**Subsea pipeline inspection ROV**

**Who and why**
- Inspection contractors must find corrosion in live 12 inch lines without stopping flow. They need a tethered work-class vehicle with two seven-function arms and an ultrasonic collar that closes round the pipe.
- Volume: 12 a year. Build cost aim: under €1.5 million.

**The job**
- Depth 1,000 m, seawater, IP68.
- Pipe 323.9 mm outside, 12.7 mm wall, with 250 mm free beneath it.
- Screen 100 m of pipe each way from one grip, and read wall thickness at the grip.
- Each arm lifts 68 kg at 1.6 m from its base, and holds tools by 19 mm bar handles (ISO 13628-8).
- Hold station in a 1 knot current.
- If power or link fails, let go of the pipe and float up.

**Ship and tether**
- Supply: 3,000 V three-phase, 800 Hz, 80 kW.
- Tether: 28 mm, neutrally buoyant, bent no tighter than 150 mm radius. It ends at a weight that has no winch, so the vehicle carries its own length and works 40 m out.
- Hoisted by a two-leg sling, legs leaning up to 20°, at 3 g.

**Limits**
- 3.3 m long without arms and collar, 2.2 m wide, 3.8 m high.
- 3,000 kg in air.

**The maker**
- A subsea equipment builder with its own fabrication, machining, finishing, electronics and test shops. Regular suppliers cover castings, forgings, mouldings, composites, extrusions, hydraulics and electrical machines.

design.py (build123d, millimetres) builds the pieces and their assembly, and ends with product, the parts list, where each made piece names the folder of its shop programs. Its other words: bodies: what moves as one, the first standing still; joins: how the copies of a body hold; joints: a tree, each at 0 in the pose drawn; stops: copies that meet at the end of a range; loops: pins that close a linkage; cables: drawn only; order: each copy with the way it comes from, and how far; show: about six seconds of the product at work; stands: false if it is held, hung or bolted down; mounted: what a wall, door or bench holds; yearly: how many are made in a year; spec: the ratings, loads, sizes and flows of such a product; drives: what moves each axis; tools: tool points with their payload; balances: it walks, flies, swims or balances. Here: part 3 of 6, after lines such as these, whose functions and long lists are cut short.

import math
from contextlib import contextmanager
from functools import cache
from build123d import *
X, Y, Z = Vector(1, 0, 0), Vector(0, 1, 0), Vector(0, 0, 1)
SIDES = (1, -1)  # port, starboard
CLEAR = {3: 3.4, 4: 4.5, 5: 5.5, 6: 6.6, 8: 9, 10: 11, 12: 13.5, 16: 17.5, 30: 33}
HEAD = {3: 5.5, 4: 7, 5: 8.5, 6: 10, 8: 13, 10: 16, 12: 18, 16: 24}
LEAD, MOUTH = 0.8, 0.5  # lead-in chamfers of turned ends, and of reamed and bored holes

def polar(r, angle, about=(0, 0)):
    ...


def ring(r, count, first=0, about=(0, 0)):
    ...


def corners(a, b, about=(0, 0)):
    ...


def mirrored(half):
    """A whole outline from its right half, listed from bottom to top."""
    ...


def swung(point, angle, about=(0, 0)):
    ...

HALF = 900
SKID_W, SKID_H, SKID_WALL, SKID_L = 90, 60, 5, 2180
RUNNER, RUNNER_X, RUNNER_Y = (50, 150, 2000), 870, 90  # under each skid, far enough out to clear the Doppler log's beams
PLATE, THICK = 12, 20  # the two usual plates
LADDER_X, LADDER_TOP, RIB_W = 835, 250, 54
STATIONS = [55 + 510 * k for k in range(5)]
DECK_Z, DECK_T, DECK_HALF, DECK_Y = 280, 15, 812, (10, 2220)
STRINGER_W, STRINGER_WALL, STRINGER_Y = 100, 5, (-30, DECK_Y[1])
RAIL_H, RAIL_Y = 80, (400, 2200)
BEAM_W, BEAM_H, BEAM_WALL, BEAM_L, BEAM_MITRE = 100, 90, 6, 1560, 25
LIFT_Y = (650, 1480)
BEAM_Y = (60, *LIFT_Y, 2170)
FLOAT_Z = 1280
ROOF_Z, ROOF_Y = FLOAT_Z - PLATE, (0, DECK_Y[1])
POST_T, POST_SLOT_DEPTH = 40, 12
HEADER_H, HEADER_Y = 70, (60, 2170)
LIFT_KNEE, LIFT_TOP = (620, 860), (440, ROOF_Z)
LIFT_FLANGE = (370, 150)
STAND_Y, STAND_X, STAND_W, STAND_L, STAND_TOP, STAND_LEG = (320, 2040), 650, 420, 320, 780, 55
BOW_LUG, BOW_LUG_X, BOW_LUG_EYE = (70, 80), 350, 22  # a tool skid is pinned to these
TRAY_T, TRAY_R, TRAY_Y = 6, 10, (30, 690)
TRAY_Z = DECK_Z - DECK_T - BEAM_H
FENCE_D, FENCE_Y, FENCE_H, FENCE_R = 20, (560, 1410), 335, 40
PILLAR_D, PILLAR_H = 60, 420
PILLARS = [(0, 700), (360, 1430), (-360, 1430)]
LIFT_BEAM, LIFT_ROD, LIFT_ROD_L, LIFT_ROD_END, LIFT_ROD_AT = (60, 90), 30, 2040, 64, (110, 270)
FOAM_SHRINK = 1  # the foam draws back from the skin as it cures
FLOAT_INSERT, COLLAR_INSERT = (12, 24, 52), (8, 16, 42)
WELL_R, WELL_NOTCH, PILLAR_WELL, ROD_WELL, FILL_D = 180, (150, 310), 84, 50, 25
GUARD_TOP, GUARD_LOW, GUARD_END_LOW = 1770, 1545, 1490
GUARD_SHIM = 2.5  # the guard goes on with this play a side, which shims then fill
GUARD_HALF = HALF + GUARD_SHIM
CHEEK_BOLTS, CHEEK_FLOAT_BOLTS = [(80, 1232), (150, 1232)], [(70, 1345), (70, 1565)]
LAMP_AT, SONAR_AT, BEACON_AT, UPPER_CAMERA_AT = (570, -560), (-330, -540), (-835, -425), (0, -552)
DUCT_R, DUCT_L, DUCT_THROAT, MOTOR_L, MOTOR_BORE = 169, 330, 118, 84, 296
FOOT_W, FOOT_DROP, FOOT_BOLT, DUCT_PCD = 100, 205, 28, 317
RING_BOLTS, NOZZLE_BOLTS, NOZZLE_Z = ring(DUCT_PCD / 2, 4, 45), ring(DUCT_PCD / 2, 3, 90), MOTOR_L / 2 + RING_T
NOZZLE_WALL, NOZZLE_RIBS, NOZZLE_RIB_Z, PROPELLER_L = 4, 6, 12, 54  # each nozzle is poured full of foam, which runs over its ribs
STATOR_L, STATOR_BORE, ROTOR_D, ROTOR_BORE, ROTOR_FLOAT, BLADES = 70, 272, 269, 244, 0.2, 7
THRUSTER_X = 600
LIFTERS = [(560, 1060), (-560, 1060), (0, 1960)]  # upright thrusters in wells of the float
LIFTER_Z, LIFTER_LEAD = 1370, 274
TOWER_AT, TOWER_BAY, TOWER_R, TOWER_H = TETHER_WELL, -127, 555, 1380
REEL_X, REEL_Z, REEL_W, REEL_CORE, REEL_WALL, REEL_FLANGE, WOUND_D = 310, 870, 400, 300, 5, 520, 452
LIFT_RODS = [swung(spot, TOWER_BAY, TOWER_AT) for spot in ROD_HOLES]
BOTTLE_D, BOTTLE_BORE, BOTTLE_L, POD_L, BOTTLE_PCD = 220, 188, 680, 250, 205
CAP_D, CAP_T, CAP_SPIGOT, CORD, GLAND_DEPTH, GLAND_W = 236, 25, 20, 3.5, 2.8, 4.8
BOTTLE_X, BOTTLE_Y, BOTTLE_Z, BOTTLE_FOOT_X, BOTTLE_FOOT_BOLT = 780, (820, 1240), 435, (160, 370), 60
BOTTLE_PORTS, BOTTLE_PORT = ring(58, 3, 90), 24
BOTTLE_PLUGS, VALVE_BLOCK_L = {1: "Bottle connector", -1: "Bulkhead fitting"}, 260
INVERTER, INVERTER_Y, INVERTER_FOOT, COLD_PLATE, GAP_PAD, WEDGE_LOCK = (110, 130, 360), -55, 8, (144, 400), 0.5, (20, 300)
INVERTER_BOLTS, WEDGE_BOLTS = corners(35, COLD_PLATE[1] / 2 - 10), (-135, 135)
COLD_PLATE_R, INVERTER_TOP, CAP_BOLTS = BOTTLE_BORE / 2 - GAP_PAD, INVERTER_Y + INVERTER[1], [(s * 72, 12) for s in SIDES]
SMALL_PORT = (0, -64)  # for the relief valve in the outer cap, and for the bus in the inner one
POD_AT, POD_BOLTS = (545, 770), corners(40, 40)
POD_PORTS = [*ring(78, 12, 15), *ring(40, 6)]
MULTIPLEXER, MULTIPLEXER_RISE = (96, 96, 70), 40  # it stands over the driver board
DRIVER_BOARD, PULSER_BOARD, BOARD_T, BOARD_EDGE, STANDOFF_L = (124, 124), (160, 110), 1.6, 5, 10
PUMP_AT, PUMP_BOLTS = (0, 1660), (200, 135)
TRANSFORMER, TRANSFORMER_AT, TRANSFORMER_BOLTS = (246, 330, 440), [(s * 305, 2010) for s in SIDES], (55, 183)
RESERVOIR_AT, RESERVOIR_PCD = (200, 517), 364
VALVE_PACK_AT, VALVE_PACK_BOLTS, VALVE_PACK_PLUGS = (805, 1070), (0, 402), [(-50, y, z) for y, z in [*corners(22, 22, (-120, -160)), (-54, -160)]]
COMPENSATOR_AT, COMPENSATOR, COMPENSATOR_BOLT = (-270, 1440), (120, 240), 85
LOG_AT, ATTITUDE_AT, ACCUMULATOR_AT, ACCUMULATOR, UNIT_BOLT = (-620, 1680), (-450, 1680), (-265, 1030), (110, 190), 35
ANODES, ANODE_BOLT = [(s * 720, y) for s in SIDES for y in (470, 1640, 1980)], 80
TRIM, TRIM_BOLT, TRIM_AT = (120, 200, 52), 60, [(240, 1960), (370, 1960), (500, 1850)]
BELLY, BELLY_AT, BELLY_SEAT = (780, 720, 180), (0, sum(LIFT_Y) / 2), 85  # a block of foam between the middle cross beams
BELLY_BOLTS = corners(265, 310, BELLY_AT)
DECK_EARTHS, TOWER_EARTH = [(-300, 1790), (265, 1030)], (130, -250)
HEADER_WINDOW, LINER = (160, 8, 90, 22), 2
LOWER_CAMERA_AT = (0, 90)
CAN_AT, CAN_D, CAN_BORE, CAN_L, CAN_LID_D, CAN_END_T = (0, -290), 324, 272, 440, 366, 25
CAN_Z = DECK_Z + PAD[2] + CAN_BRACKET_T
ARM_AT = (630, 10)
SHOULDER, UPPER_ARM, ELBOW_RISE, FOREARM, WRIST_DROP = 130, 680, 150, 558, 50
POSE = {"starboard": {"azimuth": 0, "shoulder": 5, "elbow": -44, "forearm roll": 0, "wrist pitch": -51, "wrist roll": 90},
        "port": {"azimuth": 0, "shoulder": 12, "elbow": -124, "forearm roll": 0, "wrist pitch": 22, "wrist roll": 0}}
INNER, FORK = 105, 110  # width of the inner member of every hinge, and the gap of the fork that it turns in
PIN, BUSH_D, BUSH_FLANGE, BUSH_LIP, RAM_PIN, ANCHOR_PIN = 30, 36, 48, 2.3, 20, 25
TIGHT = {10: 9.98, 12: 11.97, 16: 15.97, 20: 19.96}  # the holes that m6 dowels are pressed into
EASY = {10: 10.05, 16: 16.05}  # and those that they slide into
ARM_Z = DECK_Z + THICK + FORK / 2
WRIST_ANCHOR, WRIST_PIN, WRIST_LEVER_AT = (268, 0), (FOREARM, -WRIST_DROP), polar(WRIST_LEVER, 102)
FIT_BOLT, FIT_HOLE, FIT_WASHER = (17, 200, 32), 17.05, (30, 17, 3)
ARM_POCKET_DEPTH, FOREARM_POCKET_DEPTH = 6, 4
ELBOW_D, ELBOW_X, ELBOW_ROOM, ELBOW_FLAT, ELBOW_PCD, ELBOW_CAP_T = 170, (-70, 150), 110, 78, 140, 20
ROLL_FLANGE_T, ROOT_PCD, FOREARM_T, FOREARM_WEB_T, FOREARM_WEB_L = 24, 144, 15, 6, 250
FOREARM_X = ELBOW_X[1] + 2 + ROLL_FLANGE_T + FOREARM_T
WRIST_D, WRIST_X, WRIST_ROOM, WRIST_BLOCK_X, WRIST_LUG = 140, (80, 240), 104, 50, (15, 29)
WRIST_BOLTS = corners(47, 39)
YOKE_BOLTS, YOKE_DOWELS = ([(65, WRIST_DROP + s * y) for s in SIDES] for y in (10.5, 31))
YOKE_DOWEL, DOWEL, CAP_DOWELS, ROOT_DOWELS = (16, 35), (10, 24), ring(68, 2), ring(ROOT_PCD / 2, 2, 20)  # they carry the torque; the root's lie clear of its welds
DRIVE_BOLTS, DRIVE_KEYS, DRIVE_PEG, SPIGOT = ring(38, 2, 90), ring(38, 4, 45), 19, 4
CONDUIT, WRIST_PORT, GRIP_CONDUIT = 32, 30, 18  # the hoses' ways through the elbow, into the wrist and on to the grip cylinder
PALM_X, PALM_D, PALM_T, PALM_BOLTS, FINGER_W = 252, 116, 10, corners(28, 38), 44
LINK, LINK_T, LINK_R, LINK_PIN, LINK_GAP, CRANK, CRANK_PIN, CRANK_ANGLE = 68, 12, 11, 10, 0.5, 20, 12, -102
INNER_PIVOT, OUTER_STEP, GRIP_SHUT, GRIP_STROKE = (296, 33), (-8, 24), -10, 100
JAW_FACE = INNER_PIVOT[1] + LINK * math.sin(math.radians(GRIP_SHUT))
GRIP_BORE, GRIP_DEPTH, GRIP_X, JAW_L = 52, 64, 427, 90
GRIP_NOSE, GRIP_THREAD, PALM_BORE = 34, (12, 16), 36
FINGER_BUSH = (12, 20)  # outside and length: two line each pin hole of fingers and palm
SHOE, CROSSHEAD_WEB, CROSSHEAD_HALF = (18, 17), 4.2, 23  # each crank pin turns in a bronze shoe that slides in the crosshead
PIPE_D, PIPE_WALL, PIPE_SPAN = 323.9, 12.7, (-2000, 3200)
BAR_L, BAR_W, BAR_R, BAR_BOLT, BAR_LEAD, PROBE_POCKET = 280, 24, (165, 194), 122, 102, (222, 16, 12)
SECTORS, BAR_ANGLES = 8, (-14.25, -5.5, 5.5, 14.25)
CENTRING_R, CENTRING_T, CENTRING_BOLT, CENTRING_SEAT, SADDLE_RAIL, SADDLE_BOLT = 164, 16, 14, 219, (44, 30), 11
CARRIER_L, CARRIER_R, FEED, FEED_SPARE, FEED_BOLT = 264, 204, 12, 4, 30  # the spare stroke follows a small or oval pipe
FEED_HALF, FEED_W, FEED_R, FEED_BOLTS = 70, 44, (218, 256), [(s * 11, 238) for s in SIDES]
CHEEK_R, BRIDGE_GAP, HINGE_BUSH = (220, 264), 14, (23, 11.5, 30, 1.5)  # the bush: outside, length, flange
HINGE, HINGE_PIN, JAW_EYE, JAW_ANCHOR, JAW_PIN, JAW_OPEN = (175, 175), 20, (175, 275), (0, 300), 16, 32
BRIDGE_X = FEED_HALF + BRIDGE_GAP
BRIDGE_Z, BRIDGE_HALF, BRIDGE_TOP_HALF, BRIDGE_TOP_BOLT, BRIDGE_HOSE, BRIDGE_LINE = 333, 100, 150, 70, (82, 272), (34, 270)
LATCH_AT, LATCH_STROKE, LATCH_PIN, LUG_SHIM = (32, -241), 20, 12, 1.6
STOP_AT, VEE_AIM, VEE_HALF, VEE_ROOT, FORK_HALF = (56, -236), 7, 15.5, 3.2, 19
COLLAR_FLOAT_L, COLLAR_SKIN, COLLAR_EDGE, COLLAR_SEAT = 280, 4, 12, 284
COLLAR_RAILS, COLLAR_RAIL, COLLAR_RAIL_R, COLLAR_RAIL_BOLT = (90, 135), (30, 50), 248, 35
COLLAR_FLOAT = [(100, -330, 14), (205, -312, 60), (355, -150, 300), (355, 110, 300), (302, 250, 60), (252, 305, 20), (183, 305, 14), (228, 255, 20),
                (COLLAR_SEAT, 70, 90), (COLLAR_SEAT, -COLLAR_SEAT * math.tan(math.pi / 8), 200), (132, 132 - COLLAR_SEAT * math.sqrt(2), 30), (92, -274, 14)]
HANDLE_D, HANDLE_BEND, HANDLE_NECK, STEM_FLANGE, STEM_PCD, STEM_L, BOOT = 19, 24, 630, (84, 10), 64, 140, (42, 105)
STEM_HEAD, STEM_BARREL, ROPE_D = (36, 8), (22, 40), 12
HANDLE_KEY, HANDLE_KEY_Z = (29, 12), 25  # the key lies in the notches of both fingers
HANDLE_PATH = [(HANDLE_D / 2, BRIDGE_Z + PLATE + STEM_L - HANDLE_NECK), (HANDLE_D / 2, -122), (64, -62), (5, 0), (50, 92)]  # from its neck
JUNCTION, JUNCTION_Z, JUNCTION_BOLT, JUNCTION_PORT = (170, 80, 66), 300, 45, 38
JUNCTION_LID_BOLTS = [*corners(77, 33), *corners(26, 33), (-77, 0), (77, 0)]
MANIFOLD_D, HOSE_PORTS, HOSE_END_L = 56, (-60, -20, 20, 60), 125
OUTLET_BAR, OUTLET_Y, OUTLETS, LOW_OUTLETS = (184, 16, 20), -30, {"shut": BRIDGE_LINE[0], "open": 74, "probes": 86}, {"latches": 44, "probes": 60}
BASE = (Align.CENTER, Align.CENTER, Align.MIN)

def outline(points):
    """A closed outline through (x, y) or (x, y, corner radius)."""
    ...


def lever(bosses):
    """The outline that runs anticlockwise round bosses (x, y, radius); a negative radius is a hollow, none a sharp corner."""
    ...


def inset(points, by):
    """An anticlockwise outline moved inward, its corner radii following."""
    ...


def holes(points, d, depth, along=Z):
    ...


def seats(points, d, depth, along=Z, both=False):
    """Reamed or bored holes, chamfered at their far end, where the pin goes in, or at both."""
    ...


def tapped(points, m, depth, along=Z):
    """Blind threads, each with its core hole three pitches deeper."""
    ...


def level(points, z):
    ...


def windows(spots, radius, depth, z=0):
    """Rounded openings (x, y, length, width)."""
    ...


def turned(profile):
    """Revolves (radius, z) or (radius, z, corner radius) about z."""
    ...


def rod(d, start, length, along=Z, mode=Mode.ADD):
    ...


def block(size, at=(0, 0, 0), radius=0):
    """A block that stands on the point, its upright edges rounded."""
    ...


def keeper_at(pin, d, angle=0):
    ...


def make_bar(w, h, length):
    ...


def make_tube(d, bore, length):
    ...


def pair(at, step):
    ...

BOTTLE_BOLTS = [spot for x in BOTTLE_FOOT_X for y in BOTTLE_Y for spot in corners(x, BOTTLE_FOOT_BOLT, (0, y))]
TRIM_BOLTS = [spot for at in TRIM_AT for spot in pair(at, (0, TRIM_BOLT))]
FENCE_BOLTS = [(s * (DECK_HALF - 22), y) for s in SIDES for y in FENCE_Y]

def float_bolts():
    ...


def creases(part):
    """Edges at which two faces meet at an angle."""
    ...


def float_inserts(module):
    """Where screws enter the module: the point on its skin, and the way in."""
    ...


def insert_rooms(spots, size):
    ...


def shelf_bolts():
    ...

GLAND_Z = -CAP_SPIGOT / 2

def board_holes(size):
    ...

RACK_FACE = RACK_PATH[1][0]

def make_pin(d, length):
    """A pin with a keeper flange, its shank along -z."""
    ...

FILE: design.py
def make_forearm_root():
    with BuildPart() as p:
        rod(ELBOW_D, (0, 0, 0), FOREARM_T)
        holes([(0, 0)], 50, FOREARM_T)
        holes(ring(ROOT_PCD / 2, 4), CLEAR[10], FOREARM_T)
        holes(ROOT_DOWELS, EASY[DOWEL[0]], FOREARM_T)
    return p.part


def make_forearm_side():
    h = INNER / 2
    with BuildPart() as p:
        extrude(lever([(FOREARM_X, -h), (470, -h - 40, -40), (*WRIST_PIN, 38), (475, h - 25, 25), (FOREARM_X, h)]), FOREARM_T)
        for z in (0, FOREARM_T - FOREARM_POCKET_DEPTH):
            windows([(395, 0, 150, 48)], 22, FOREARM_POCKET_DEPTH, z)
            extrude(Pos(0, 0, z) * outline([(205, -38, 6), (245, -38, 6), (232, 0, 20), (245, 38, 6), (205, 38, 6)]), FOREARM_POCKET_DEPTH, mode=Mode.SUBTRACT)
        seats([WRIST_PIN], BUSH_D, FOREARM_T, both=True)
        seats([WRIST_ANCHOR], RAM_PIN, FOREARM_T)
        holes([keeper_at(WRIST_ANCHOR, RAM_PIN)], 5, FOREARM_T)
    return p.part


def make_forearm_web():
    return make_bar(FOREARM_WEB_L, INNER - 2 * FOREARM_T, FOREARM_WEB_T)


def make_wrist_yoke():
    with BuildPart() as p:
        extrude(lever([(0, 0, 38), (WRIST_X[0] - 6, 10, 6), (WRIST_X[0] - 6, 2 * WRIST_DROP - 12, 6), (10, 62, 22)]), THICK)
        seats([(0, 0)], PIN, THICK)
        holes([keeper_at((0, 0), PIN)], 5, THICK)
        holes(YOKE_BOLTS, CLEAR[12], THICK)
        holes(YOKE_DOWELS, EASY[YOKE_DOWEL[0]], THICK)
    return p.part


def make_wrist_block():
    x0, x1 = WRIST_BLOCK_X, WRIST_X[0]
    with BuildPart() as p:
        rod(WRIST_D, (x0, WRIST_DROP, 0), x1 - x0, X)
        Box(400, 400, FORK, mode=Mode.INTERSECT)
        rod(WRIST_ROOM - 0.1, (x1, WRIST_DROP, 0), SPIGOT, X)
        for z in (WRIST_LUG[0], -WRIST_LUG[1]):
            extrude(Pos(0, 0, z) * lever([(*WRIST_LEVER_AT, 19), (x0 - 12, 22, -12), (x0, 8), (x0 + 5, 8), (x0 + 5, 102), (x0, 102), (x0 - 12, 96, -12)]), WRIST_LUG[1] - WRIST_LUG[0])
        seats([(*WRIST_LEVER_AT, -WRIST_LUG[1])], TIGHT[RAM_PIN], 2 * WRIST_LUG[1])
        holes([(x0, WRIST_DROP + y, z) for y, z in [*WRIST_BOLTS, *(spot[::-1] for spot in DRIVE_BOLTS)]], CLEAR[8], x1 - x0 + SPIGOT, X)
        holes([(x0, WRIST_DROP, 0)], WRIST_PORT, x1 - x0 + SPIGOT, X)
        holes([(x1 + SPIGOT, WRIST_DROP + y, z) for y, z in DRIVE_KEYS], EASY[10], 13, -X)
        for s in SIDES:
            tapped(level(YOKE_BOLTS, s * FORK / 2), 12, 23, -s * Z)
            holes(level(YOKE_DOWELS, s * FORK / 2), TIGHT[YOKE_DOWEL[0]], YOKE_DOWEL[1] - THICK + 2, -s * Z)
    return p.part


OUTER_PIVOT = (INNER_PIVOT[0] + OUTER_STEP[0], INNER_PIVOT[1] + OUTER_STEP[1])
SLOT_HALF, EAR = CROSSHEAD_HALF + 0.5, 69


def make_palm():
    x0, x1 = PALM_X + PALM_T, INNER_PIVOT[0] + 14
    with BuildPart() as p:
        rim, w = (0, 0, PALM_D / 2), FINGER_W / 2
        extrude(Plane.YZ.offset(PALM_X) * lever([rim, (-EAR, w), (-EAR, -w), rim, (EAR, -w), (EAR, w)]), PALM_T)
        for s in SIDES:
            extrude(outline([(x0, s * SLOT_HALF), (x1, s * SLOT_HALF), (x1, s * 47, 10), (OUTER_PIVOT[0] + 8, s * EAR, 8), (x0, s * EAR)]), w, both=True)
        holes([(x, s * y, -FINGER_W / 2) for x, y in (INNER_PIVOT, OUTER_PIVOT) for s in SIDES], FINGER_BUSH[0], FINGER_W)
        holes([(PALM_X, y, z) for y, z in PALM_BOLTS], CLEAR[8], PALM_T, X)
        holes([(PALM_X, 0, 0)], PALM_BORE, PALM_T, X)
    return p.part


def make_crosshead():
    w, h, nose, wide = SHOE[0] / 2 + 0.04, FINGER_W / 2, 11, CROSSHEAD_HALF
    half = [(-GRIP_NOSE, nose), (10 - GRIP_NOSE, nose), (10 - GRIP_NOSE, wide), (-w, wide), (-w, CROSSHEAD_WEB), (w, CROSSHEAD_WEB), (w, wide), (24, wide)]
    side = [(-GRIP_NOSE, nose), (10 - GRIP_NOSE, nose, 6.5), (-14, h), (24, h)]
    with BuildPart() as p:
        extrude(outline([*half, *((x, -y) for x, y in reversed(half))]), h, both=True)
        extrude(Plane.XZ * outline([*side, *((x, -z, *r) for x, z, *r in reversed(side))]), wide, both=True, mode=Mode.INTERSECT)
        tapped([(-GRIP_NOSE, 0, 0)], GRIP_THREAD[0], GRIP_THREAD[1] + 1.5, X)
    return p.part


def make_crank_shoe():
    with BuildPart() as p:
        block((*SHOE, FINGER_W))
        holes([(0, 0)], CRANK_PIN + 0.05, FINGER_W)
    return p.part


def make_grip_barrel():
    with BuildPart() as p:
        turned([(0, -GRIP_DEPTH), (GRIP_BORE / 2 - 0.03, -GRIP_DEPTH), (GRIP_BORE / 2 - 0.03, 0), (8.05, 0), (8.05, -16), (23, -16), (23, 8 - GRIP_DEPTH), (0, 8 - GRIP_DEPTH)])
        holes([(0, 0, -GRIP_DEPTH)], 10, 8)  # its rear port, through which a key reaches the piston
    return p.part


def make_grip_piston():
    """z = 0 is the shoulder that the crosshead is screwed against, by a key in the socket at its back."""
    with BuildPart() as p:
        turned([(0, -56), (22.95, -56), (22.95, -36), (8, -36), (8, 0), (GRIP_THREAD[0] / 2, 0), (GRIP_THREAD[0] / 2, GRIP_THREAD[1]), (0, GRIP_THREAD[1])])
        with BuildSketch(Plane.XY.offset(-56)):
            RegularPolygon(4, 6, major_radius=False)
        extrude(amount=10, mode=Mode.SUBTRACT)
    return p.part


CRANK_AT = polar(CRANK, CRANK_ANGLE)


def make_inner_link():
    with BuildPart() as p:
        extrude(lever([(0, 0, LINK_R), (*CRANK_AT, LINK_R), (22, -24, -10), (LINK, 0, LINK_R)]), LINK_T)
        holes([(0, 0), (LINK, 0)], TIGHT[LINK_PIN], LINK_T)
        holes([CRANK_AT], TIGHT[CRANK_PIN], LINK_T)
    return p.part


def make_outer_link():
    with BuildPart() as p:
        with BuildSketch():
            with Locations((LINK / 2, 0)):
                SlotCenterToCenter(LINK, 2 * LINK_R - 1)
        extrude(amount=LINK_T)
        holes([(0, 0), (LINK, 0)], TIGHT[LINK_PIN], LINK_T)
    return p.part


def make_pin_cap():
    """A push-on washer under a domed cap, on a link's face."""
    with BuildPart() as p:
        turned([(LINK_PIN / 2, 0), (9, 0), (9, 2), (6.5, 2), (6.5, 8, 3), (0, 8), (0, 6), (LINK_PIN / 2, 6)])
    return p.part


def make_finger():
    """From its inner pin; the jaw's face lies toward -y."""
    face, w = -JAW_FACE + 0.05, FINGER_W / 2
    with BuildPart() as p:
        extrude(outline([(-12, face), (28, face), (34, face + 8, 5.5), (42, face + 8, 5.5), (48, face), (JAW_L, face), (JAW_L, face + 12, 3), (22, 12, 6), (16, 36, 4), (-20, 36, 8), (-20, 10, 8)]), w, both=True)
        extrude(Plane.XZ * outline([(-30, -w), (22, -w), (JAW_L, -13), (JAW_L, 13), (22, w), (-30, w)]), 50, both=True, mode=Mode.INTERSECT)
        holes(level([(0, 0), OUTER_STEP], -w), FINGER_BUSH[0], FINGER_W)
    return p.part


# ---- Collar. Cheeks are drawn in (y, z); a sector's pieces have their radius along z
def clock(point, angle):
    """A point of the top sector, turned to the sector at that angle."""
    return swung(point, -angle)


SECTOR_ANGLES = [(k + 0.5) * 360 / SECTORS for k in range(SECTORS // 2)]
RAIL_FACE, SADDLE_BOLTS = COLLAR_SEAT - COLLAR_RAIL[1], pair((0, COLLAR_RAIL_R), (SADDLE_BOLT, 0))
CENTRING_BOLTS = pair((0, 0), (CENTRING_BOLT, 0))


def make_bridge_cheek():
    with BuildPart() as p:
        extrude(lever([(-HINGE[0], HINGE[1], 22), (-120, 130), (120, 130), (*HINGE, 22), (BRIDGE_HALF + 20, 272, -20), (BRIDGE_HALF, BRIDGE_Z), (-BRIDGE_HALF, BRIDGE_Z), (-BRIDGE_HALF - 20, 272, -20)]), PLATE)
        holes([(0, 0)], 2 * CHEEK_R[0], PLATE)
        seats([JAW_ANCHOR, *((s * HINGE[0], HINGE[1]) for s in SIDES)], HINGE_PIN, PLATE)
        holes([*(keeper_at((s * HINGE[0], HINGE[1]), HINGE_PIN, 90 + s * 50) for s in SIDES), keeper_at(JAW_ANCHOR, HINGE_PIN, -90)], 5, PLATE)
        holes([*(clock(spot, s * SECTOR_ANGLES[0]) for s in SIDES for spot in FEED_BOLTS), *SADDLE_BOLTS], CLEAR[8], PLATE)
        holes([(s * JUNCTION_BOLT, JUNCTION_Z) for s in SIDES], 8, PLATE)
        holes([(s * BRIDGE_HOSE[0], BRIDGE_HOSE[1]) for s in SIDES], 22, PLATE)
        holes([(s * BRIDGE_LINE[0], BRIDGE_LINE[1]) for s in SIDES], 12, PLATE)
        tapped([(s * BRIDGE_TOP_BOLT, BRIDGE_Z, PLATE / 2) for s in SIDES], 6, 16, -Y)
    return p.part


def make_bridge_top():
    with BuildPart() as p:
        block((2 * (BRIDGE_X + PLATE), 2 * BRIDGE_TOP_HALF, PLATE), radius=8)
        windows([(0, s * y, 120, 32) for s in SIDES for y in (72, 120)], 8, PLATE)
        holes(corners(BRIDGE_X + PLATE / 2, BRIDGE_TOP_BOLT), CLEAR[6], PLATE)
        holes(ring(STEM_PCD / 2, 4, 45), 8, PLATE)
    return p.part


def make_jaw_cheek():
    inner, outer = CHEEK_R
    with BuildPart() as p:
        with BuildSketch():
            Circle(outer)
            Polygon((2, 0), (2, -2 * outer), (2 * outer, -2 * outer), (2 * outer, HINGE[1] - 10), (130, HINGE[1] - 10), align=None, mode=Mode.INTERSECT)
            add(lever([(*HINGE, 23), (225, 95, 18), (*JAW_EYE, 18)]))
            Circle(inner, mode=Mode.SUBTRACT)
        extrude(amount=PLATE)
        seats([HINGE], HINGE_BUSH[0], PLATE)
        seats([JAW_EYE], TIGHT[JAW_PIN], PLATE)
        holes([LATCH_AT], 20, PLATE)
        holes([STOP_AT], TIGHT[DOWEL[0]], PLATE)
        holes([*(clock(spot, a) for a in SECTOR_ANGLES[1:] for spot in FEED_BOLTS), *(clock((0, COLLAR_RAIL_R), a) for a in COLLAR_RAILS)], CLEAR[8], PLATE)
    return p.part


VEE_APEX = polar(-DOWEL[0] / 2 * math.sqrt(2), VEE_AIM, STOP_AT)


def at_vee(points):
    """Points given from the vee's apex, along its aim and across it."""
    return [(*swung(p[:2], VEE_AIM, VEE_APEX), *p[2:]) for p in points]


def make_latch_lug():
    bolts = [clock(spot, -SECTOR_ANGLES[-1]) for spot in FEED_BOLTS]
    with BuildPart() as p:
        extrude(lever([(*bolts[0], 17), (-45, -240, 22), (*LATCH_AT, 18)]), PLATE)
        extrude(outline(at_vee([(-20, -FORK_HALF), (VEE_HALF, -FORK_HALF), (VEE_HALF, FORK_HALF), (-20, FORK_HALF)])), PLATE)
        extrude(outline(at_vee([(0, 0, VEE_ROOT), (VEE_HALF + 1, -VEE_HALF - 1), (VEE_HALF + 1, VEE_HALF + 1)])), PLATE, mode=Mode.SUBTRACT)
        holes([(0, 0)], 2 * CHEEK_R[0], PLATE)
        holes(bolts, CLEAR[8], PLATE)
        holes([LATCH_AT], LATCH_PIN + 0.6, PLATE)
    return p.part


def make_hinge_pin():
    return make_pin(HINGE_PIN, 2 * (BRIDGE_X + PLATE))


def make_hinge_bush():  # its flange lies on z = 0, and the bridge keeps it in
    d, length, flange, lip = HINGE_BUSH
    bore = HINGE_PIN / 2 + 0.04
    with BuildPart() as p:
        turned([(bore, -length), (d / 2 + 0.03, -length), (d / 2 + 0.03, 0), (flange / 2, 0), (flange / 2, lip), (bore, lip)])
    return p.part


def make_feed_block():
    with BuildPart() as p:
        block((2 * FEED_HALF, FEED_W, FEED_R[1] - FEED_R[0]), (0, 0, FEED_R[0]))
        windows([(0, 0, 84.1, 20.1)], 10, 4, FEED_R[0])
        windows([(0, 0, 90.1, 26.1)], 13, 11 + FEED + FEED_SPARE, FEED_R[0] + 4)
        for s in SIDES:
            holes([(s * FEED_HALF, y, z) for y, z in FEED_BOLTS], 8, 21, -s * X)
    return p.part


def make_feed_ram():
    with BuildPart() as p:
        block((84, 20, FEED_R[0] + 4 + FEED_SPARE - CARRIER_R), (0, 0, CARRIER_R), 9.95)
        block((90, 26, 10), (0, 0, FEED_R[0] + 4 + FEED_SPARE), 12.95)
        holes(level(pair((0, 0), (FEED_BOLT, 0)), CARRIER_R), 6, 16)
    return p.part


def carrier_section():
    """One flat under each bar, and one in the middle for the ram."""
    step = BAR_ANGLES[3] - BAR_ANGLES[2]
    half = BAR_R[1] * math.tan(math.radians(step / 2))
    edge = lambda r, k, t: clock((t, r), BAR_ANGLES[k])
    inside = [edge(BAR_R[1], 2, -12.5), edge(BAR_R[1], 2, half), edge(BAR_R[1], 3, 13)]
    outside = [edge(CARRIER_R, 3, 13), edge(CARRIER_R, 2, half * CARRIER_R / BAR_R[1]), (CARRIER_R * math.tan(math.radians(BAR_ANGLES[2] / 2)), CARRIER_R)]
    return mirrored([*inside, *outside])


CARRIER_SEAT = carrier_section()[0][1]

def make_probe_carrier():
    with BuildPart() as p:
        extrude(Plane.YZ * outline(carrier_section()), CARRIER_L / 2, both=True)
        holes(level(pair((0, 0), (FEED_BOLT, 0)), BAR_R[1] - 2), CLEAR[6], 16)
        for a in BAR_ANGLES:
            holes([(x, *clock((0, BAR_R[1]), a)) for x in (-BAR_BOLT, BAR_LEAD, BAR_BOLT)], CLEAR[6], CARRIER_R - BAR_R[1], Vector(0, *clock((0, 1), a)))
    return p.part


def make_probe_bar():
    with BuildPart() as p:
        block((BAR_L, BAR_W, BAR_R[1] - BAR_R[0]), (0, 0, BAR_R[0]))
        windows([(0, 0, *PROBE_POCKET[:2])], 6.5, PROBE_POCKET[2], BAR_R[0])
        tapped(level(pair((0, 0), (BAR_BOLT, 0)), BAR_R[1]), 6, 17, -Z)
        holes([(BAR_LEAD, 0, BAR_R[0])], CLEAR[6], BAR_R[1] - BAR_R[0])
    return p.part


RING_X = (-90, -30, 30, 90)  # the four rings of shear transducers, which run through every bar


def probe_strip():
    block((PROBE_POCKET[0] - 0.3, PROBE_POCKET[1] - 0.3, PROBE_POCKET[2]), (0, 0, BAR_R[0]), 6.4)
    with Locations([(x, 0, PIPE_D / 2) for x in RING_X]):
        Box(22, 12, BAR_R[0] - PIPE_D / 2, align=BASE)


def make_guided_wave_strip():
    with BuildPart() as p:
        probe_strip()
    return p.part


def make_normal_probe_strip():
    with BuildPart() as p:
        probe_strip()
        with Locations([((a + b) / 2 + s * 8, 0, PIPE_D / 2) for a, b in zip(RING_X, RING_X[1:]) for s in SIDES]):
            Cylinder(6, BAR_R[0] - PIPE_D / 2, align=BASE)
    return p.part


def make_centring_bar():
    """Its ends lead onto the pipe; two notches clear the float's screws."""
    end, foot, notch = BAR_L / 2, FEED_HALF - 1, RAIL_FACE - 12
    with BuildPart() as p:
        extrude(Plane.XZ * outline(mirrored([(end - 20, CENTRING_R, 20), (end, CENTRING_R + 10), (end, BAR_R[1]), (foot, BAR_R[1] + 18, 6), (foot, RAIL_FACE), (COLLAR_RAIL_BOLT + 11, RAIL_FACE),
                                             (COLLAR_RAIL_BOLT + 11, notch, 5.5), (COLLAR_RAIL_BOLT - 11, notch, 5.5), (COLLAR_RAIL_BOLT - 11, RAIL_FACE)])), CENTRING_T / 2, both=True)
        holes(level(CENTRING_BOLTS, CENTRING_R), 11, CENTRING_SEAT - CENTRING_R)
        holes(level(CENTRING_BOLTS, CENTRING_R), CLEAR[6], RAIL_FACE - CENTRING_R)
    return p.part


def make_saddle_rail():
    with BuildPart() as p:
        block((2 * BRIDGE_X, *SADDLE_RAIL), (0, 0, RAIL_FACE))
        tapped(level(CENTRING_BOLTS, RAIL_FACE), 6, 17)
        for s in SIDES:
            tapped([(s * BRIDGE_X, y, z) for y, z in SADDLE_BOLTS], 8, 21, -s * X)
    return p.part


def make_latch_barrel():
    with BuildPart() as p:
        turned([(0, -64), (17, -64), (17, 0), (10, 0), (10, PLATE - 1), (LATCH_PIN / 2 + 0.05, PLATE - 1), (LATCH_PIN / 2 + 0.05, -14), (12.5, -14), (12.5, -24 - LATCH_STROKE - 2), (0, -24 - LATCH_STROKE - 2)])
    return p.part


def make_latch_pin():
    tip = 2 * PLATE + LUG_SHIM + 2
    with BuildPart() as p:
        turned([(0, -25), (12.45, -25), (12.45, -15), (LATCH_PIN / 2, -15), (LATCH_PIN / 2, tip - 3), (LATCH_PIN / 2 - 2, tip), (0, tip)])
    return p.part


def make_float_rail():
    with BuildPart() as p:
        block((2 * FEED_HALF, *COLLAR_RAIL), (0, 0, RAIL_FACE))
        tapped(level(CENTRING_BOLTS, RAIL_FACE), 6, 17)
        holes(level(pair((0, 0), (COLLAR_RAIL_BOLT, 0)), RAIL_FACE), CLEAR[8], COLLAR_RAIL[1])
        for s in SIDES:
            tapped([(s * FEED_HALF, 0, COLLAR_RAIL_R)], 8, 21, -s * X)
    return p.part


@cache
def collar_float_form(wall):
    with BuildPart() as p:
        extrude(Plane.YZ * outline(inset(COLLAR_FLOAT, wall)), COLLAR_FLOAT_L / 2 - wall, both=True)
        fillet(creases(p.part), COLLAR_EDGE - wall)
    return p.part


def collar_inserts():
    return [(Vector(s * COLLAR_RAIL_BOLT, *clock((0, COLLAR_SEAT), a)), Vector(0, *clock((0, 1), a))) for a in COLLAR_RAILS for s in SIDES]


def make_collar_float():
    with BuildPart() as p:
        add(collar_float_form(0))
        add(collar_float_form(COLLAR_SKIN), mode=Mode.SUBTRACT)
        for at, way in collar_inserts():
            holes([at], COLLAR_INSERT[1], COLLAR_SKIN + 1, way)
        holes([(0, COLLAR_SEAT, 0)], FILL_D, COLLAR_SKIN + 1, Y)
    return p.part


def make_collar_foam():
    with BuildPart() as p:
        add(collar_float_form(COLLAR_SKIN))
        insert_rooms(collar_inserts(), COLLAR_INSERT)
    return p.part


def make_handle_stem():
    """One of the two sockets, as it is once swaged on the rope."""
    with BuildPart() as p:
        rod(STEM_HEAD[0], (0, 0, 0), STEM_HEAD[1])
        rod(STEM_BARREL[0], (0, 0, 0), STEM_BARREL[1])
        holes([(0, 0, STEM_HEAD[1])], ROPE_D, STEM_BARREL[1])
    return p.part


STEM_SPAN = STEM_L - STEM_FLANGE[1]


def make_handle_rope():
    with BuildPart() as p:
        rod(ROPE_D, (0, 0, STEM_HEAD[1]), STEM_SPAN - 2 * STEM_HEAD[1])
    return p.part


def make_handle_boot():
    head, barrel, rope = (d / 2 + 0.05 for d in (STEM_HEAD[0], STEM_BARREL[0], ROPE_D))
    with BuildPart() as p:
        turned([(BOOT[0] / 2, 0), (BOOT[0] / 2, BOOT[1]), (barrel, BOOT[1]), (barrel, STEM_SPAN - STEM_BARREL[1]), (rope, STEM_SPAN - STEM_BARREL[1]), (rope, STEM_BARREL[1]),
                (barrel, STEM_BARREL[1]), (barrel, STEM_HEAD[1]), (head, STEM_HEAD[1]), (head, 0)])
    return p.part


def make_handle_flange():
    with BuildPart() as p:
        rod(STEM_FLANGE[0], (0, 0, 0), STEM_FLANGE[1])
        holes(ring(STEM_PCD / 2, 4, 45), CLEAR[8], STEM_FLANGE[1])
    return p.part


def make_handle_bar():
    with BuildPart() as p:
        with BuildLine() as path:
            FilletPolyline(*HANDLE_PATH, radius=HANDLE_BEND)
        with BuildSketch(Plane(path.line @ 0, z_dir=path.line % 0)):
            Circle(HANDLE_D / 2)
        sweep(path=path.line)
    return p.part


FISHTAIL = math.atan2(HANDLE_PATH[-1][0] - HANDLE_PATH[-2][0], HANDLE_PATH[-1][1] - HANDLE_PATH[-2][1])
KEY_HALF = HANDLE_PATH[-2][0] + HANDLE_KEY_Z * math.tan(FISHTAIL) - HANDLE_D / 2 / math.cos(FISHTAIL)


def make_handle_key():
    """Fills the crotch of the fishtail, and stands out on both sides."""
    with BuildPart() as p:
        extrude(Plane.YZ * outline(mirrored([(KEY_HALF + z * math.tan(FISHTAIL), z) for z in (-HANDLE_KEY[1] / 2, HANDLE_KEY[1] / 2)])), HANDLE_KEY[0] / 2, both=True)
    return p.part


def make_junction_box():
    """It floods, and only shields the moulded splices. Open toward +z, away from the bridge; its connectors stand along +y."""
    a, b, deep = JUNCTION
    with BuildPart() as p:
        block(JUNCTION, radius=6)
        windows([(0, 0, a - 34, b - 26)], 10.5, deep - 10, 10)
        holes([(0, 0)], 52, 10)  # clears the flange of the cylinders' pin
        holes(pair((0, 0), (JUNCTION_BOLT, 0)), CLEAR[8], 10)
        tapped(level(JUNCTION_LID_BOLTS, deep), 5, 13, -Z)
        holes([(s * JUNCTION_PORT, b / 2, deep / 2 + 4) for s in SIDES], 20, 14, -Y)
        holes([(x, -b / 2, deep - 20) for x in (-40, 0, 40)], 14, 14, Y)  # for the looms to the bars
    return p.part


def make_junction_lid():
    with BuildPart() as p:
        block((*JUNCTION[:2], 5), radius=6)
        holes(JUNCTION_LID_BOLTS, CLEAR[5], 5)
    return p.part


def outlet(use, s):
    """An outlet of the manifold that faces the bridge, on the side of the rear jaw or the front one."""
    return -s * OUTLETS[use], OUTLET_Y, MANIFOLD_D / 2 + 12 - OUTLET_BAR[2] / 2


def low_outlet(use, s):
    return -s * LOW_OUTLETS[use], -(MANIFOLD_D + OUTLET_BAR[1]) / 2, MANIFOLD_D / 2 + 12


def make_lock_valve_block():
    """Stands on two feet along z, its ports along +y."""
    with BuildPart() as p:
        rod(MANIFOLD_D, (-88, 0, MANIFOLD_D / 2 + 12), 176, X)
        block((160, 24, 24), (0, MANIFOLD_D / 2 - 10, MANIFOLD_D / 2))
        block(OUTLET_BAR, (0, -MANIFOLD_D / 2, outlet("shut", 1)[2]))
        holes([outlet(use, s) for use in OUTLETS for s in SIDES], 6, 6)
        holes([low_outlet("latches", 1)], 6, 6, Y)
        holes([low_outlet("probes", s) for s in SIDES], 12, 6, Y)
        for s in SIDES:
            rod(22, (s * JUNCTION_BOLT, 0, 0), MANIFOLD_D + 12)
        holes(pair((0, 0), (JUNCTION_BOLT, 0)), CLEAR[8], MANIFOLD_D + 12)
        holes([(x, MANIFOLD_D / 2 + 2, MANIFOLD_D / 2 + 12) for x in HOSE_PORTS], 12, 15, -Y)
    return p.part


def make_hose_end():
    """A straight adaptor, swivel nut and swaged ferrule."""
    with BuildPart() as p:
        turned([(3, -12), (6, -12), (6, 0), (9, 0), (9, 45), (7, 48), (7, 58), (11, 60), (11, 80), (13, 82), (13, HOSE_END_L), (3, HOSE_END_L)])
        for z in (0, 26, 60):
            with BuildSketch(Plane.XY.offset(z)):
                RegularPolygon(13.5, 6)
                Circle(3, mode=Mode.SUBTRACT)
            extrude(amount=14)
    return p.part


def make_pipeline():
    return make_tube(PIPE_D, PIPE_D - 2 * PIPE_WALL, PIPE_SPAN[1] - PIPE_SPAN[0])


# ---- Standard parts
def make_screw(m, length):
    with BuildPart() as p:
        rod(m, (0, 0, 0), length, -Z)
        rod(HEAD[m], (0, 0, 0), m)
        with BuildSketch(Plane.XY.offset(m)):
            RegularPolygon(0.41 * m, 6, major_radius=False)
        extrude(amount=-0.55 * m, mode=Mode.SUBTRACT)
    return p.part


def make_nut(m, flats, height):
    with BuildPart() as p:
        with BuildSketch():
            RegularPolygon(flats / 2, 6, major_radius=False)
            Circle(m / 2, mode=Mode.SUBTRACT)
        extrude(amount=height)
    return p.part


def make_fitted_bolt():
    shank, length, thread = FIT_BOLT
    with BuildPart() as p:
        with BuildSketch():
            RegularPolygon(12, 6, major_radius=False)
        extrude(amount=10)
        turned([(0, 0), (0, -length), (8, -length), (8, thread - length), (shank / 2, thread + 1 - length), (shank / 2, 0)])
    return p.part


def make_locking_nut(m, flats, height, collar):
    with BuildPart() as p:
        add(make_nut(m, flats, height))
        with Locations((0, 0, height)):
            add(make_tube(0.9 * flats, m, collar))
    return p.part


def make_dowel(d, length):
    with BuildPart() as p:
        rod(d, (0, 0, 0), length)
        chamfer(p.edges().filter_by(GeomType.CIRCLE), LEAD)
    return p.part


def make_o_ring(bore, cord):
    with BuildPart() as p:
        Torus((bore + cord) / 2, cord / 2)
    return p.part


def make_standoff(length):
    with BuildPart() as p:
        with BuildSketch():
            RegularPolygon(2.75, 6, major_radius=False)
        extrude(amount=length)
        rod(3, (0, 0, 0), 6, -Z)
        holes([(0, 0, length)], 3, 7, -Z)
    return p.part


def make_set_screw(m, length):
    with BuildPart() as p:
        rod(m, (0, 0, 0), length, -Z)
        with BuildSketch():
            RegularPolygon(m / 4, 6, major_radius=False)
        extrude(amount=-m / 2, mode=Mode.SUBTRACT)
    return p.part


# ---- Where every copy sits, in the order of assembly
places, bodies, joins, joints, stops, loops, drives, tools, cables = {}, {"frame": []}, [], [], [], [], [], [], []
order = []
benches = [order]
HERE = Location()
FLIP = Rot(180, 0, 0)


def at(origin, z=Z, x=None):
    return Plane(Vector(origin), x_dir=x, z_dir=z).location


def point(site, p=(0, 0, 0)):
    return [round(v, 3) for v in (site * Pos(Vector(p))).position]


def heading(site, way):
    return [round(v, 6) for v in (site * Pos(Vector(way))).position - site.position]


def step(names, site, way, travel=250):
    """One step of the order: from a direction, or along a list of moves."""
    how = {"path": [heading(site, move) for move in way]} if isinstance(way, list) else {"from": heading(site, way), "travel": travel}
    benches[-1].append({"put": names, **({"in_place": way} if isinstance(way, str) else how)} if benches[-1] else {"put": names})


def lay(piece, body, location):
    places.setdefault(piece, []).append(location)
    name = f"{piece}-{len(places[piece])}"
    bodies.setdefault(body, []).append(name)
    return name


def put(piece, body, site, spots, way=Z, travel=250, **joined):
    """Copies of a piece at spots of a site; joined names the copies that each is welded, pressed or glued to."""
    names = [lay(piece, body, site * spot) for spot in (spots if isinstance(spots, list) else [spots])]
    if isinstance(way, str):
        benches[-1].append({"put": names, "in_place": way})
    else:
        step(names, site, way, travel)
    joins.extend([name, other, kind] for kind, others in joined.items() for other in others for name in names)
    return list(names)


def unit(parts, site, way, travel=250):
    """The fixed and moving parts of one bought unit, each (piece, body, place)."""
    names = [lay(piece, body, location) for piece, body, location in parts]
    step(names, site, way, travel)
    return names


def screws(m, length, body, site, points, way=Z, out=None):
    """A4-70, all set with thread locker. out: how far they are brought along their axes, or all their moves, where the frame stands round them."""
    put(f"Screw M{m}x{length}", body, site, [at(p, way) for p in points], *((out,) if isinstance(out, list) else (way, out or length + 5)))


@contextmanager
def bench(name, site, way, travel=600):
    """What is put within is built aside, and then fitted as one."""
    benches.append([])
    yield
    steps = benches.pop()
    benches[-1].append({"group": name, "steps": steps})
    step(["@" + name], site, way, travel)


def joint(name, kind, on, moves, site, axis=Z, span=None, **more):
    joints.append({"name": name, "type": kind, "on": on, "moves": moves, "at": point(site), "axis": heading(site, axis), **({"range": [round(v, 2) for v in span]} if span else {}), **more})


def drive(name, by, rated, peak, speed, brake=True):
    drives.append({"joint": name, "by": by, "rated": rated, "peak": peak, "speed": speed, "brake": brake})


def side_plane(x):
    """For plates drawn in (y, z), their thickness along +x."""
    return at((x, 0, 0), X, Y)


def face_plane(y, x=0, z=0):
    """For plates drawn in (x, z), their thickness along -y."""
    return at((x, y, z), -Y, X)


def across(s, near, t):
    """Where a plate begins that lies from near to near + t on side s."""
    return near if s > 0 else -near - t


def arm_sites(base, pose):
    turret = base * Rot(0, 0, pose["azimuth"])
    upper = turret * Pos(SHOULDER, 0, 0) * Rot(90, 0, 0) * Rot(0, 0, pose["shoulder"])
    elbow = upper * Pos(UPPER_ARM, 0, 0) * Rot(0, 0, pose["elbow"])
    fore = elbow * Pos(0, ELBOW_RISE, 0) * Rot(pose["forearm roll"], 0, 0)
    wrist = fore * Pos(*WRIST_PIN, 0) * Rot(0, 0, pose["wrist pitch"])
    hand = wrist * Pos(0, WRIST_DROP, 0) * Rot(pose["wrist roll"], 0, 0)
    return {"base": base, "turret": turret, "upper arm": upper, "elbow": elbow, "forearm": fore, "wrist": wrist, "hand": hand}


ARM_BASES = {side: at((s * ARM_AT[0], ARM_AT[1], ARM_Z), Z, -Y) for side, s in zip(("port", "starboard"), SIDES)}
PIPE_AT = (arm_sites(ARM_BASES["starboard"], POSE["starboard"])["hand"] * Pos(GRIP_X + HANDLE_NECK, 0, 0)).position
KEEL = Pos(0, 0, -PIPE_AT.Z - outline(COLLAR_FLOAT).bounding_box().min.Y)
ARMS = {side: arm_sites(KEEL * base, POSE[side]) for side, base in ARM_BASES.items()}
COLLAR = KEEL * Pos(PIPE_AT)
TOWER = KEEL * Pos(*TOWER_AT, FLOAT_Z + PILLAR_H) * Rot(0, 0, TOWER_BAY)
CANISTER = KEEL * Pos(*CAN_AT, CAN_Z)
F = "frame"


def header(y):
    return face_plane(y + THICK / 2, 0, ROOF_Z - HEADER_H / 2)


def runner_site(s):
    return at((s * RUNNER_X, RUNNER_Y, -RUNNER[1] / 2), Y, X)


def weld_frame():
    """TIG-welded throughout."""
    deck = put("Deck", F, KEEL, Pos(0, 0, DECK_Z - DECK_T))
    beams = [put("Cross beam", F, KEEL, at((0, y, TRAY_Z + BEAM_H / 2), X, Y), -Z, weld=deck) for y in BEAM_Y]
    put("Bow lug", F, KEEL, [at((s * BOW_LUG_X - THICK / 2, BEAM_Y[0] - BEAM_W / 2, TRAY_Z + BEAM_H / 2), X, Y) for s in SIDES], -Y, weld=beams[0])
    with bench("keel", KEEL, -Z):
        tray = put("Keel tray", F, KEEL, face_plane(TRAY_Y[1]))
        for y, way, beam in ((TRAY_Y[0], -Y, beams[0]), (TRAY_Y[1] + TRAY_T, Y, beams[1])):
            put("Keel end", F, KEEL, face_plane(y), way, weld=tray + beam)
    posts = {}
    for s in SIDES:
        stringer = put("Stringer", F, KEEL, at((s * (DECK_HALF + STRINGER_W / 2), STRINGER_Y[0], (DECK_Z + LADDER_TOP) / 2), Y, X), s * X, weld=deck)
        ladder = put("Ladder", F, KEEL, side_plane(s * LADDER_X - PLATE / 2), -Z, weld=stringer)
        with bench(f"skid {s}", KEEL, -Z):
            skid = put("Skid", F, KEEL, at((s * (HALF - SKID_W / 2), SKID_WALL, SKID_H / 2), Y, s * X), weld=ladder)
            for y, way in ((0, -Y), (SKID_L - SKID_WALL, Y)):
                put("Skid cap", F, KEEL, at((s * (HALF - SKID_W / 2), y, SKID_H / 2), Y, X), way, weld=skid)
            put("Runner", F, KEEL, runner_site(s), -Z, weld=skid)
        put("Ladder rib", F, KEEL, [face_plane(y + PLATE / 2, s * (LADDER_X + PLATE / 2 + RIB_W / 2), (SKID_H + LADDER_TOP) / 2) for y in STATIONS], s * X, weld=ladder)
        for y in STAND_Y:
            portals = put("Portal", F, KEEL, [face_plane(y + e * (STAND_L - THICK) / 2 + THICK / 2, s * STAND_X, DECK_Z) for e in SIDES], weld=deck)
            put("Stand top", F, KEEL, at((s * STAND_X, y, STAND_TOP - PLATE), Z, s * X), weld=portals)
        posts[s] = [put(piece, F, KEEL, side_plane(across(s, HALF - POST_T, POST_T)), s * X, weld=stringer)[0] for piece in ("Front post", "Rear post")]
        put("Side rail", F, KEEL, at((s * (HALF + PLATE / 2), RAIL_Y[0], DECK_Z + RAIL_H / 2), Y, X), s * X, weld=stringer)
    put("Porch", F, KEEL, Pos(*LOWER_CAMERA_AT, DECK_Z), weld=deck)
    frames = []
    for y in LIFT_Y:
        frames += put("Lift frame", F, KEEL, face_plane(y + THICK / 2), weld=deck)
        for s in SIDES:
            knee, up = Vector(s * LIFT_KNEE[0], y, LIFT_KNEE[1]), Vector(s * (LIFT_TOP[0] - LIFT_KNEE[0]), 0, LIFT_TOP[1] - LIFT_KNEE[1]).normalized()
            out = Y.cross(up) * s
            put("Lift flange", F, KEEL, at(knee + up * (45 + LIFT_FLANGE[0] / 2), out, up), out, 100, weld=frames[-1:])
    frames += put("Lift beam", F, KEEL, [Pos(x, 0, ROOF_Z - LIFT_BEAM[1]) for x, _ in LIFT_RODS], weld=list(frames))
    for k, y in enumerate(HEADER_Y):
        frames += put("Header", F, KEEL, header(y), weld=[posts[s][k] for s in SIDES])
    roof = put("Roof", F, KEEL, Pos(0, 0, ROOF_Z), weld=[*frames, *posts[1], *posts[-1]])
    put("Lifter bracket", F, KEEL, [face_plane(y - FOOT_DROP, x, LIFTER_Z) for x, y in LIFTERS], weld=roof)


def end_cap(piece, site):
    put(piece, F, site, HERE)
    put("Bottle O-ring", F, site, Pos(0, 0, GLAND_Z), -Z, 40)


def cap_screws(site):
    screws(6, 30, F, site, level(ring(BOTTLE_PCD / 2, 4, 45), CAP_T - 7))


def board(piece, size, site, standoff="Standoff", rise=STANDOFF_L, last=True):
    put(standoff, F, site, [Pos(*spot) for spot in board_holes(size)], Z, 30)
    put(piece, F, site, Pos(0, 0, rise), Z, 60)
    if last:
        screws(3, 6, F, site, level(board_holes(size), rise + BOARD_T))


OUTER, INBOARD = SIDES


def bottle_end(y, s, e=OUTER):
    return KEEL * at((s * (BOTTLE_X - BOTTLE_L * (e == INBOARD)), y, BOTTLE_Z), e * s * X, e * s * Y)


def pod_lid(s):
    return KEEL * face_plane(LIFT_Y[1] - THICK / 2 - CAP_T - POD_L, s * POD_AT[0], POD_AT[1])


def pod_foot(s):
    return pod_lid(s) * Pos(0, 0, -POD_L) * FLIP


def pod_floor(s):
    return pod_foot(s) * Pos(0, 0, -CAP_SPIGOT) * FLIP


def pod_shelf(s):
    return pod_floor(s) * Pos(0, 0, STANDOFF_L + BOARD_T)


def rack_seat(z):
    return CANISTER * at((0, RACK_FACE, z), Y, X)


def earth_screw(site, *aside):
    put("Washer M8", F, site, HERE, [Z * 300, *aside])
    screws(8, 12, F, site, [(0, 0, LUG_SHIM)], out=[Z * 400, *aside])


def valve_pack(s):
    return KEEL * at((s * VALVE_PACK_AT[0], VALVE_PACK_AT[1], ROOF_Z), Z, s * X)


def inverter_site(y):
    return bottle_end(y, 1) * Pos(0, 0, -BOTTLE_L / 2)


def inner_earth(y):
    return bottle_end(y, 1, INBOARD) * Pos(*CAP_BOLTS[0], -CAP_SPIGOT) * FLIP


def fit_inverter(y, tube):
    site = inverter_site(y)
    with bench(f"inverter {y}", site, Z, BOTTLE_L):
        plate = put("Cold plate", F, site, HERE)
        put("Gap pad", F, site, HERE, -Y, 60, glue=plate)
        put("Inverter", F, site, HERE, Y)  # on heat-sink paste
        screws(6, 20, F, site, [(x, INVERTER_Y + INVERTER_FOOT, z) for x, z in INVERTER_BOLTS], Y, 150)
        put("Wedge lock", F, site, HERE, Y, 40, clamp=tube)
        screws(5, 16, F, site, [(0, INVERTER_TOP + 7, z) for z in WEDGE_BOLTS], Y, 35)


def fit_bottle(y, s):
    with bench(f"bottle {y} {s}", KEEL, [Z * 90, s * X * 1000]):
        tube = put("Bottle tube", F, bottle_end(y, s), FLIP)
        if s > 0:
            fit_inverter(y, tube)
        for x, way in zip(BOTTLE_FOOT_X, (-s * X, s * X)):
            put("Bottle foot", F, KEEL, at((s * x - THICK / 2, y, BOTTLE_Z), X, Y), way, 500)
        put("Set screw", F, KEEL, [Pos(s * x, y, BOTTLE_Z + BOTTLE_D / 2 + 20) for x in BOTTLE_FOOT_X], Z, 40)
        for e, small in ((OUTER, "Relief valve"), (INBOARD, "Pod connector")):
            end = bottle_end(y, s, e)
            with bench(f"bottle {y} {s} cap {e}", end, Z):
                end_cap("Bottle cap", end)
                if s < 0 and e == OUTER:
                    put("Tool valve block", F, end, Pos(0, 0, -CAP_SPIGOT) * Rot(0, 180, 0), -Z)
                    screws(8, 25, F, end, level(CAP_BOLTS, -CAP_SPIGOT - 8), -Z)
                if s > 0 and e == INBOARD:
                    earth_screw(end * Pos(0, 0, CAP_T))
                    earth_screw(inner_earth(y))
                put(BOTTLE_PLUGS[s], F, end, [Pos(*spot, CAP_T) for spot in BOTTLE_PORTS], Z, 40)
                put(small, F, end, Pos(*SMALL_PORT, CAP_T), Z, 30)
            cap_screws(end)


def fit_equipment():
    put("Keel foam", F, KEEL, face_plane(TRAY_Y[1] - FOAM_SHRINK), "poured", glue=["Keel tray-1"])
    for k, s in enumerate(SIDES, 1):
        put("Runner foam", F, KEEL, runner_site(s), "poured", glue=[f"Runner-{k}"])
    put("Window liner", F, KEEL * header(HEADER_Y[0]), [Pos(s * HEADER_WINDOW[0], HEADER_WINDOW[1], 0) for s in SIDES], Z, 100, glue=["Header-1"])
    put("Compensator", F, KEEL, Pos(*COMPENSATOR_AT, DECK_Z), Y, 900)
    screws(8, 20, F, KEEL, level(pair(COMPENSATOR_AT, (COMPENSATOR_BOLT, 0)), DECK_Z + 8), out=300)
    for piece, where, bolts, way in (("Pump unit", PUMP_AT, corners(*PUMP_BOLTS), Y), *(("Transformer", spot, corners(*TRANSFORMER_BOLTS), Y) for spot in TRANSFORMER_AT),
                                     ("Reservoir", RESERVOIR_AT, ring(RESERVOIR_PCD / 2, 4, 45), [Z * 60, -Y * 900])):
        site = KEEL * Pos(*where, DECK_Z)
        put(piece, F, site, HERE, way, 900)
        screws(10, 25, F, site, level(bolts, 12), out={"Reservoir": 640, "Transformer": 480}.get(piece, 300))
    for piece, where, z, s in (("Attitude unit", ATTITUDE_AT, DECK_Z, 1), ("Accumulator", ACCUMULATOR_AT, DECK_Z, 1), ("Doppler log", LOG_AT, DECK_Z - DECK_T, -1)):
        site = KEEL * at((*where, z), s * Z, X)
        put(piece, F, site, HERE)
        screws(8, 30, F, site, level(pair((0, 0), (UNIT_BOLT, 0)), -DECK_T), -Z)
    put("Anode", F, KEEL, [Pos(*spot, DECK_Z - DECK_T) * FLIP for spot in ANODES], -Z)
    screws(10, 20, F, KEEL, level([bolt for spot in ANODES for bolt in pair(spot, (0, ANODE_BOLT))], DECK_Z - DECK_T - 6), -Z)
    put("Pod connector", F, KEEL, Pos(*LOG_AT, DECK_Z - DECK_T), Z, 60)
    put("Trim weight", F, KEEL, [Pos(*spot, DECK_Z - DECK_T) * FLIP for spot in TRIM_AT], -Z)
    screws(10, 65, F, KEEL, level(TRIM_BOLTS, DECK_Z - DECK_T - TRIM[2]), -Z)
    for x, y in DECK_EARTHS:
        earth_screw(KEEL * Pos(x, y, DECK_Z), X * math.copysign(900, x))
    for y in BOTTLE_Y:
        for s in SIDES:
            fit_bottle(y, s)
    screws(10, 35, F, KEEL, level(BOTTLE_BOLTS, DECK_Z - DECK_T), -Z)
    belly = KEEL * Pos(0, 0, DECK_Z - DECK_T)
    put("Belly foam", F, belly, HERE, -Z)
    put("Washer M12", F, belly, [at(spot, -Z) for spot in level(BELLY_BOLTS, -BELLY_SEAT)], -Z)
    screws(12, 100, F, belly, level(BELLY_BOLTS, -BELLY_SEAT - GUARD_SHIM), -Z, 220)
    for s in SIDES:
        lid, foot = pod_lid(s), pod_foot(s)
        with bench(f"pod {s}", KEEL, [-Y * 10, s * X * 600]):
            put("Pod tube", F, lid, FLIP)
            with bench(f"pod base {s}", foot, Z):
                end_cap("Pod base", foot)
                board("Driver board", DRIVER_BOARD, pod_floor(s), last=False)
                board("Multiplexer", DRIVER_BOARD, pod_shelf(s), "Long standoff", MULTIPLEXER_RISE)
            cap_screws(foot)
            with bench(f"pod lid {s}", lid, Z):
                end_cap("Pod lid", lid)
                put("Pod connector", F, lid, [Pos(*spot, CAP_T) for spot in POD_PORTS], Z, 30)
                put("Relief valve", F, lid, Pos(0, 0, CAP_T), Z, 30)
            cap_screws(lid)
        screws(10, 40, F, foot, level(POD_BOLTS, CAP_T + THICK))
        site = valve_pack(s)
        with bench(f"valve pack {s}", site, X, 250):
            put("Valve pack", F, site, HERE)
            put("Pod connector", F, site, [at(spot, -X) for spot in VALVE_PACK_PLUGS], -X, 40)
        screws(10, 20, F, site, level(pair((0, 0), VALVE_PACK_BOLTS), -10), -Z)
        put("Fence", F, KEEL, at((s * FENCE_BOLTS[0][0], sum(FENCE_Y) / 2, DECK_Z), X, Y), [Z * 90, s * X * 300])
    screws(10, 30, F, KEEL, level(FENCE_BOLTS, DECK_Z - DECK_T), -Z)


THRUSTERS = {f"{side} {end}": KEEL * at((s * THRUSTER_X, y, STAND_TOP + FOOT_DROP), Vector(e * s, 1, 0), Vector(-1, e * s, 0))
             for side, s in zip(ARMS, SIDES) for end, y, e in zip(("bow", "stern"), STAND_Y, SIDES)}
LIFTER_SITES = {name: KEEL * Pos(*spot, LIFTER_Z) for name, spot in zip(("port lift", "starboard lift", "stern lift"), LIFTERS)}


def close_thruster(end):
    put("Bearing ring", F, end, Pos(0, 0, MOTOR_L / 2))
    screws(6, 16, F, end, level(RING_BOLTS, NOZZLE_Z - 6))
    with bench(f"nozzle {len(places['Bearing ring'])}", end, Z, 250):
        shell = put("Nozzle", F, end, Pos(0, 0, NOZZLE_Z))
        put("Nozzle foam", F, end, Pos(0, 0, NOZZLE_Z), "poured", glue=shell)
    screws(8, 30, F, end, level(NOZZLE_BOLTS, NOZZLE_Z + NOZZLE_WALL + 1), out=140)


def fit_thrusters():
    for name, site in {**THRUSTERS, **LIFTER_SITES}.items():
        rotor, upright = f"{name} propeller", name in LIFTER_SITES
        with bench(f"{name} thruster", KEEL, Z if upright else -Y if "bow" in name else Y, 700):
            housing = put("Thruster housing", F, site, HERE)
            close_thruster(site * Rot(0, 180, 0))
            stator = put("Stator", F, site, Pos(0, 0, -STATOR_L / 2), glue=housing)
            with bench(rotor, site, Z):
                magnets = put("Rotor", rotor, site, HERE)
                put("Propeller", rotor, site, HERE, glue=magnets)
            close_thruster(site)
        screws(10, 40 if upright else 30, F, site, [(x, -FOOT_DROP - (THICK if upright else PLATE), z) for x, z in corners(FOOT_BOLT, FOOT_BOLT)], -Y, None if upright else 120)
        joint(f"{name} thruster", "hinge", F, rotor, site)
        drive(f"{name} thruster", stator + magnets, 60, 85, 10500, False)


def fill(skin, foam, insert, body, site, spots):
    """A float's skin takes its inserts from outside, and is then poured full."""
    put(skin, body, site, HERE)
    inserts = [put(insert, body, site, at(spot, way), -way, 60)[0] for spot, way in spots]
    put(foam, body, site, HERE, "poured", glue=inserts)


def fit_floats():
    put("Pillar", F, KEEL, [Pos(*spot, FLOAT_Z) for spot in PILLARS])
    for x, y in PILLARS:
        screws(16, 45, F, KEEL, [(x, y, ROOF_Z)], -Z, [-Z * 330, Y * (sum(BOTTLE_Y) / 2 - y), X * 1400])
    for name, module, s in (("Middle", "middle", 1), ("Port", "port", 1), ("Starboard", "port", -1), ("Nose", "nose", 1)):
        with bench(f"{name} float", KEEL, Z):
            fill(f"{name} float", f"{name} foam", "Float insert", F, KEEL, [(Vector(s * p.X, p.Y, p.Z), way) for p, way in float_inserts(module)])
    for y in sorted({y for _, y in float_bolts()}):
        screws(12, 50, F, KEEL, [(*spot, ROOF_Z) for spot in float_bolts() if spot[1] == y], -Z, 125 if y < LIFT_Y[0] - 100 else 300 if y > LIFT_Y[1] else None)


def fit_guard():
    with bench("guard", KEEL, -Y, 800):
        guard = put("Guard", F, KEEL, HERE)
        shelf = put("Guard shelf", F, KEEL, Pos(0, 0, GUARD_LOW), Y, weld=guard)
        for s in SIDES:
            put("Cheek", F, KEEL, side_plane(across(s, GUARD_HALF, PLATE)), s * X, weld=guard + shelf)
    for s in SIDES:
        for shim, way, length, bolts in (("Washer M12", -Z, 35, CHEEK_BOLTS), ("Shim pack", Z, 60, CHEEK_FLOAT_BOLTS)):
            put(shim, F, KEEL, [at((s * GUARD_HALF, y, z), -s * X) for y, z in bolts], way, 450)
            screws(12, length, F, KEEL, [(s * (GUARD_HALF + PLATE), y, z) for y, z in bolts], s * X)
    put("Lamp", F, KEEL, [at((s * LAMP_AT[0], LAMP_AT[1], GUARD_LOW), -Z, -X) for s in SIDES], -Z)
    put("Sonar", F, KEEL, at((*SONAR_AT, GUARD_LOW), -Z, X), -Z)
    screws(8, 25, F, KEEL, level(shelf_bolts(), GUARD_LOW + PLATE))
    put("Beacon", F, KEEL, Pos(*BEACON_AT, GUARD_LOW + PLATE))
    screws(8, 25, F, KEEL, level(pair(BEACON_AT, (20, 0)), GUARD_LOW), -Z)


REEL = TOWER * at((REEL_X, 0, REEL_Z), Y, -X)
REEL_FLOOR, REEL_ROOF = (end * Pos(0, 0, -REEL_W / 2) for end in (REEL, REEL * FLIP))  # the flanges' inner faces, at the motor and at the slip ring
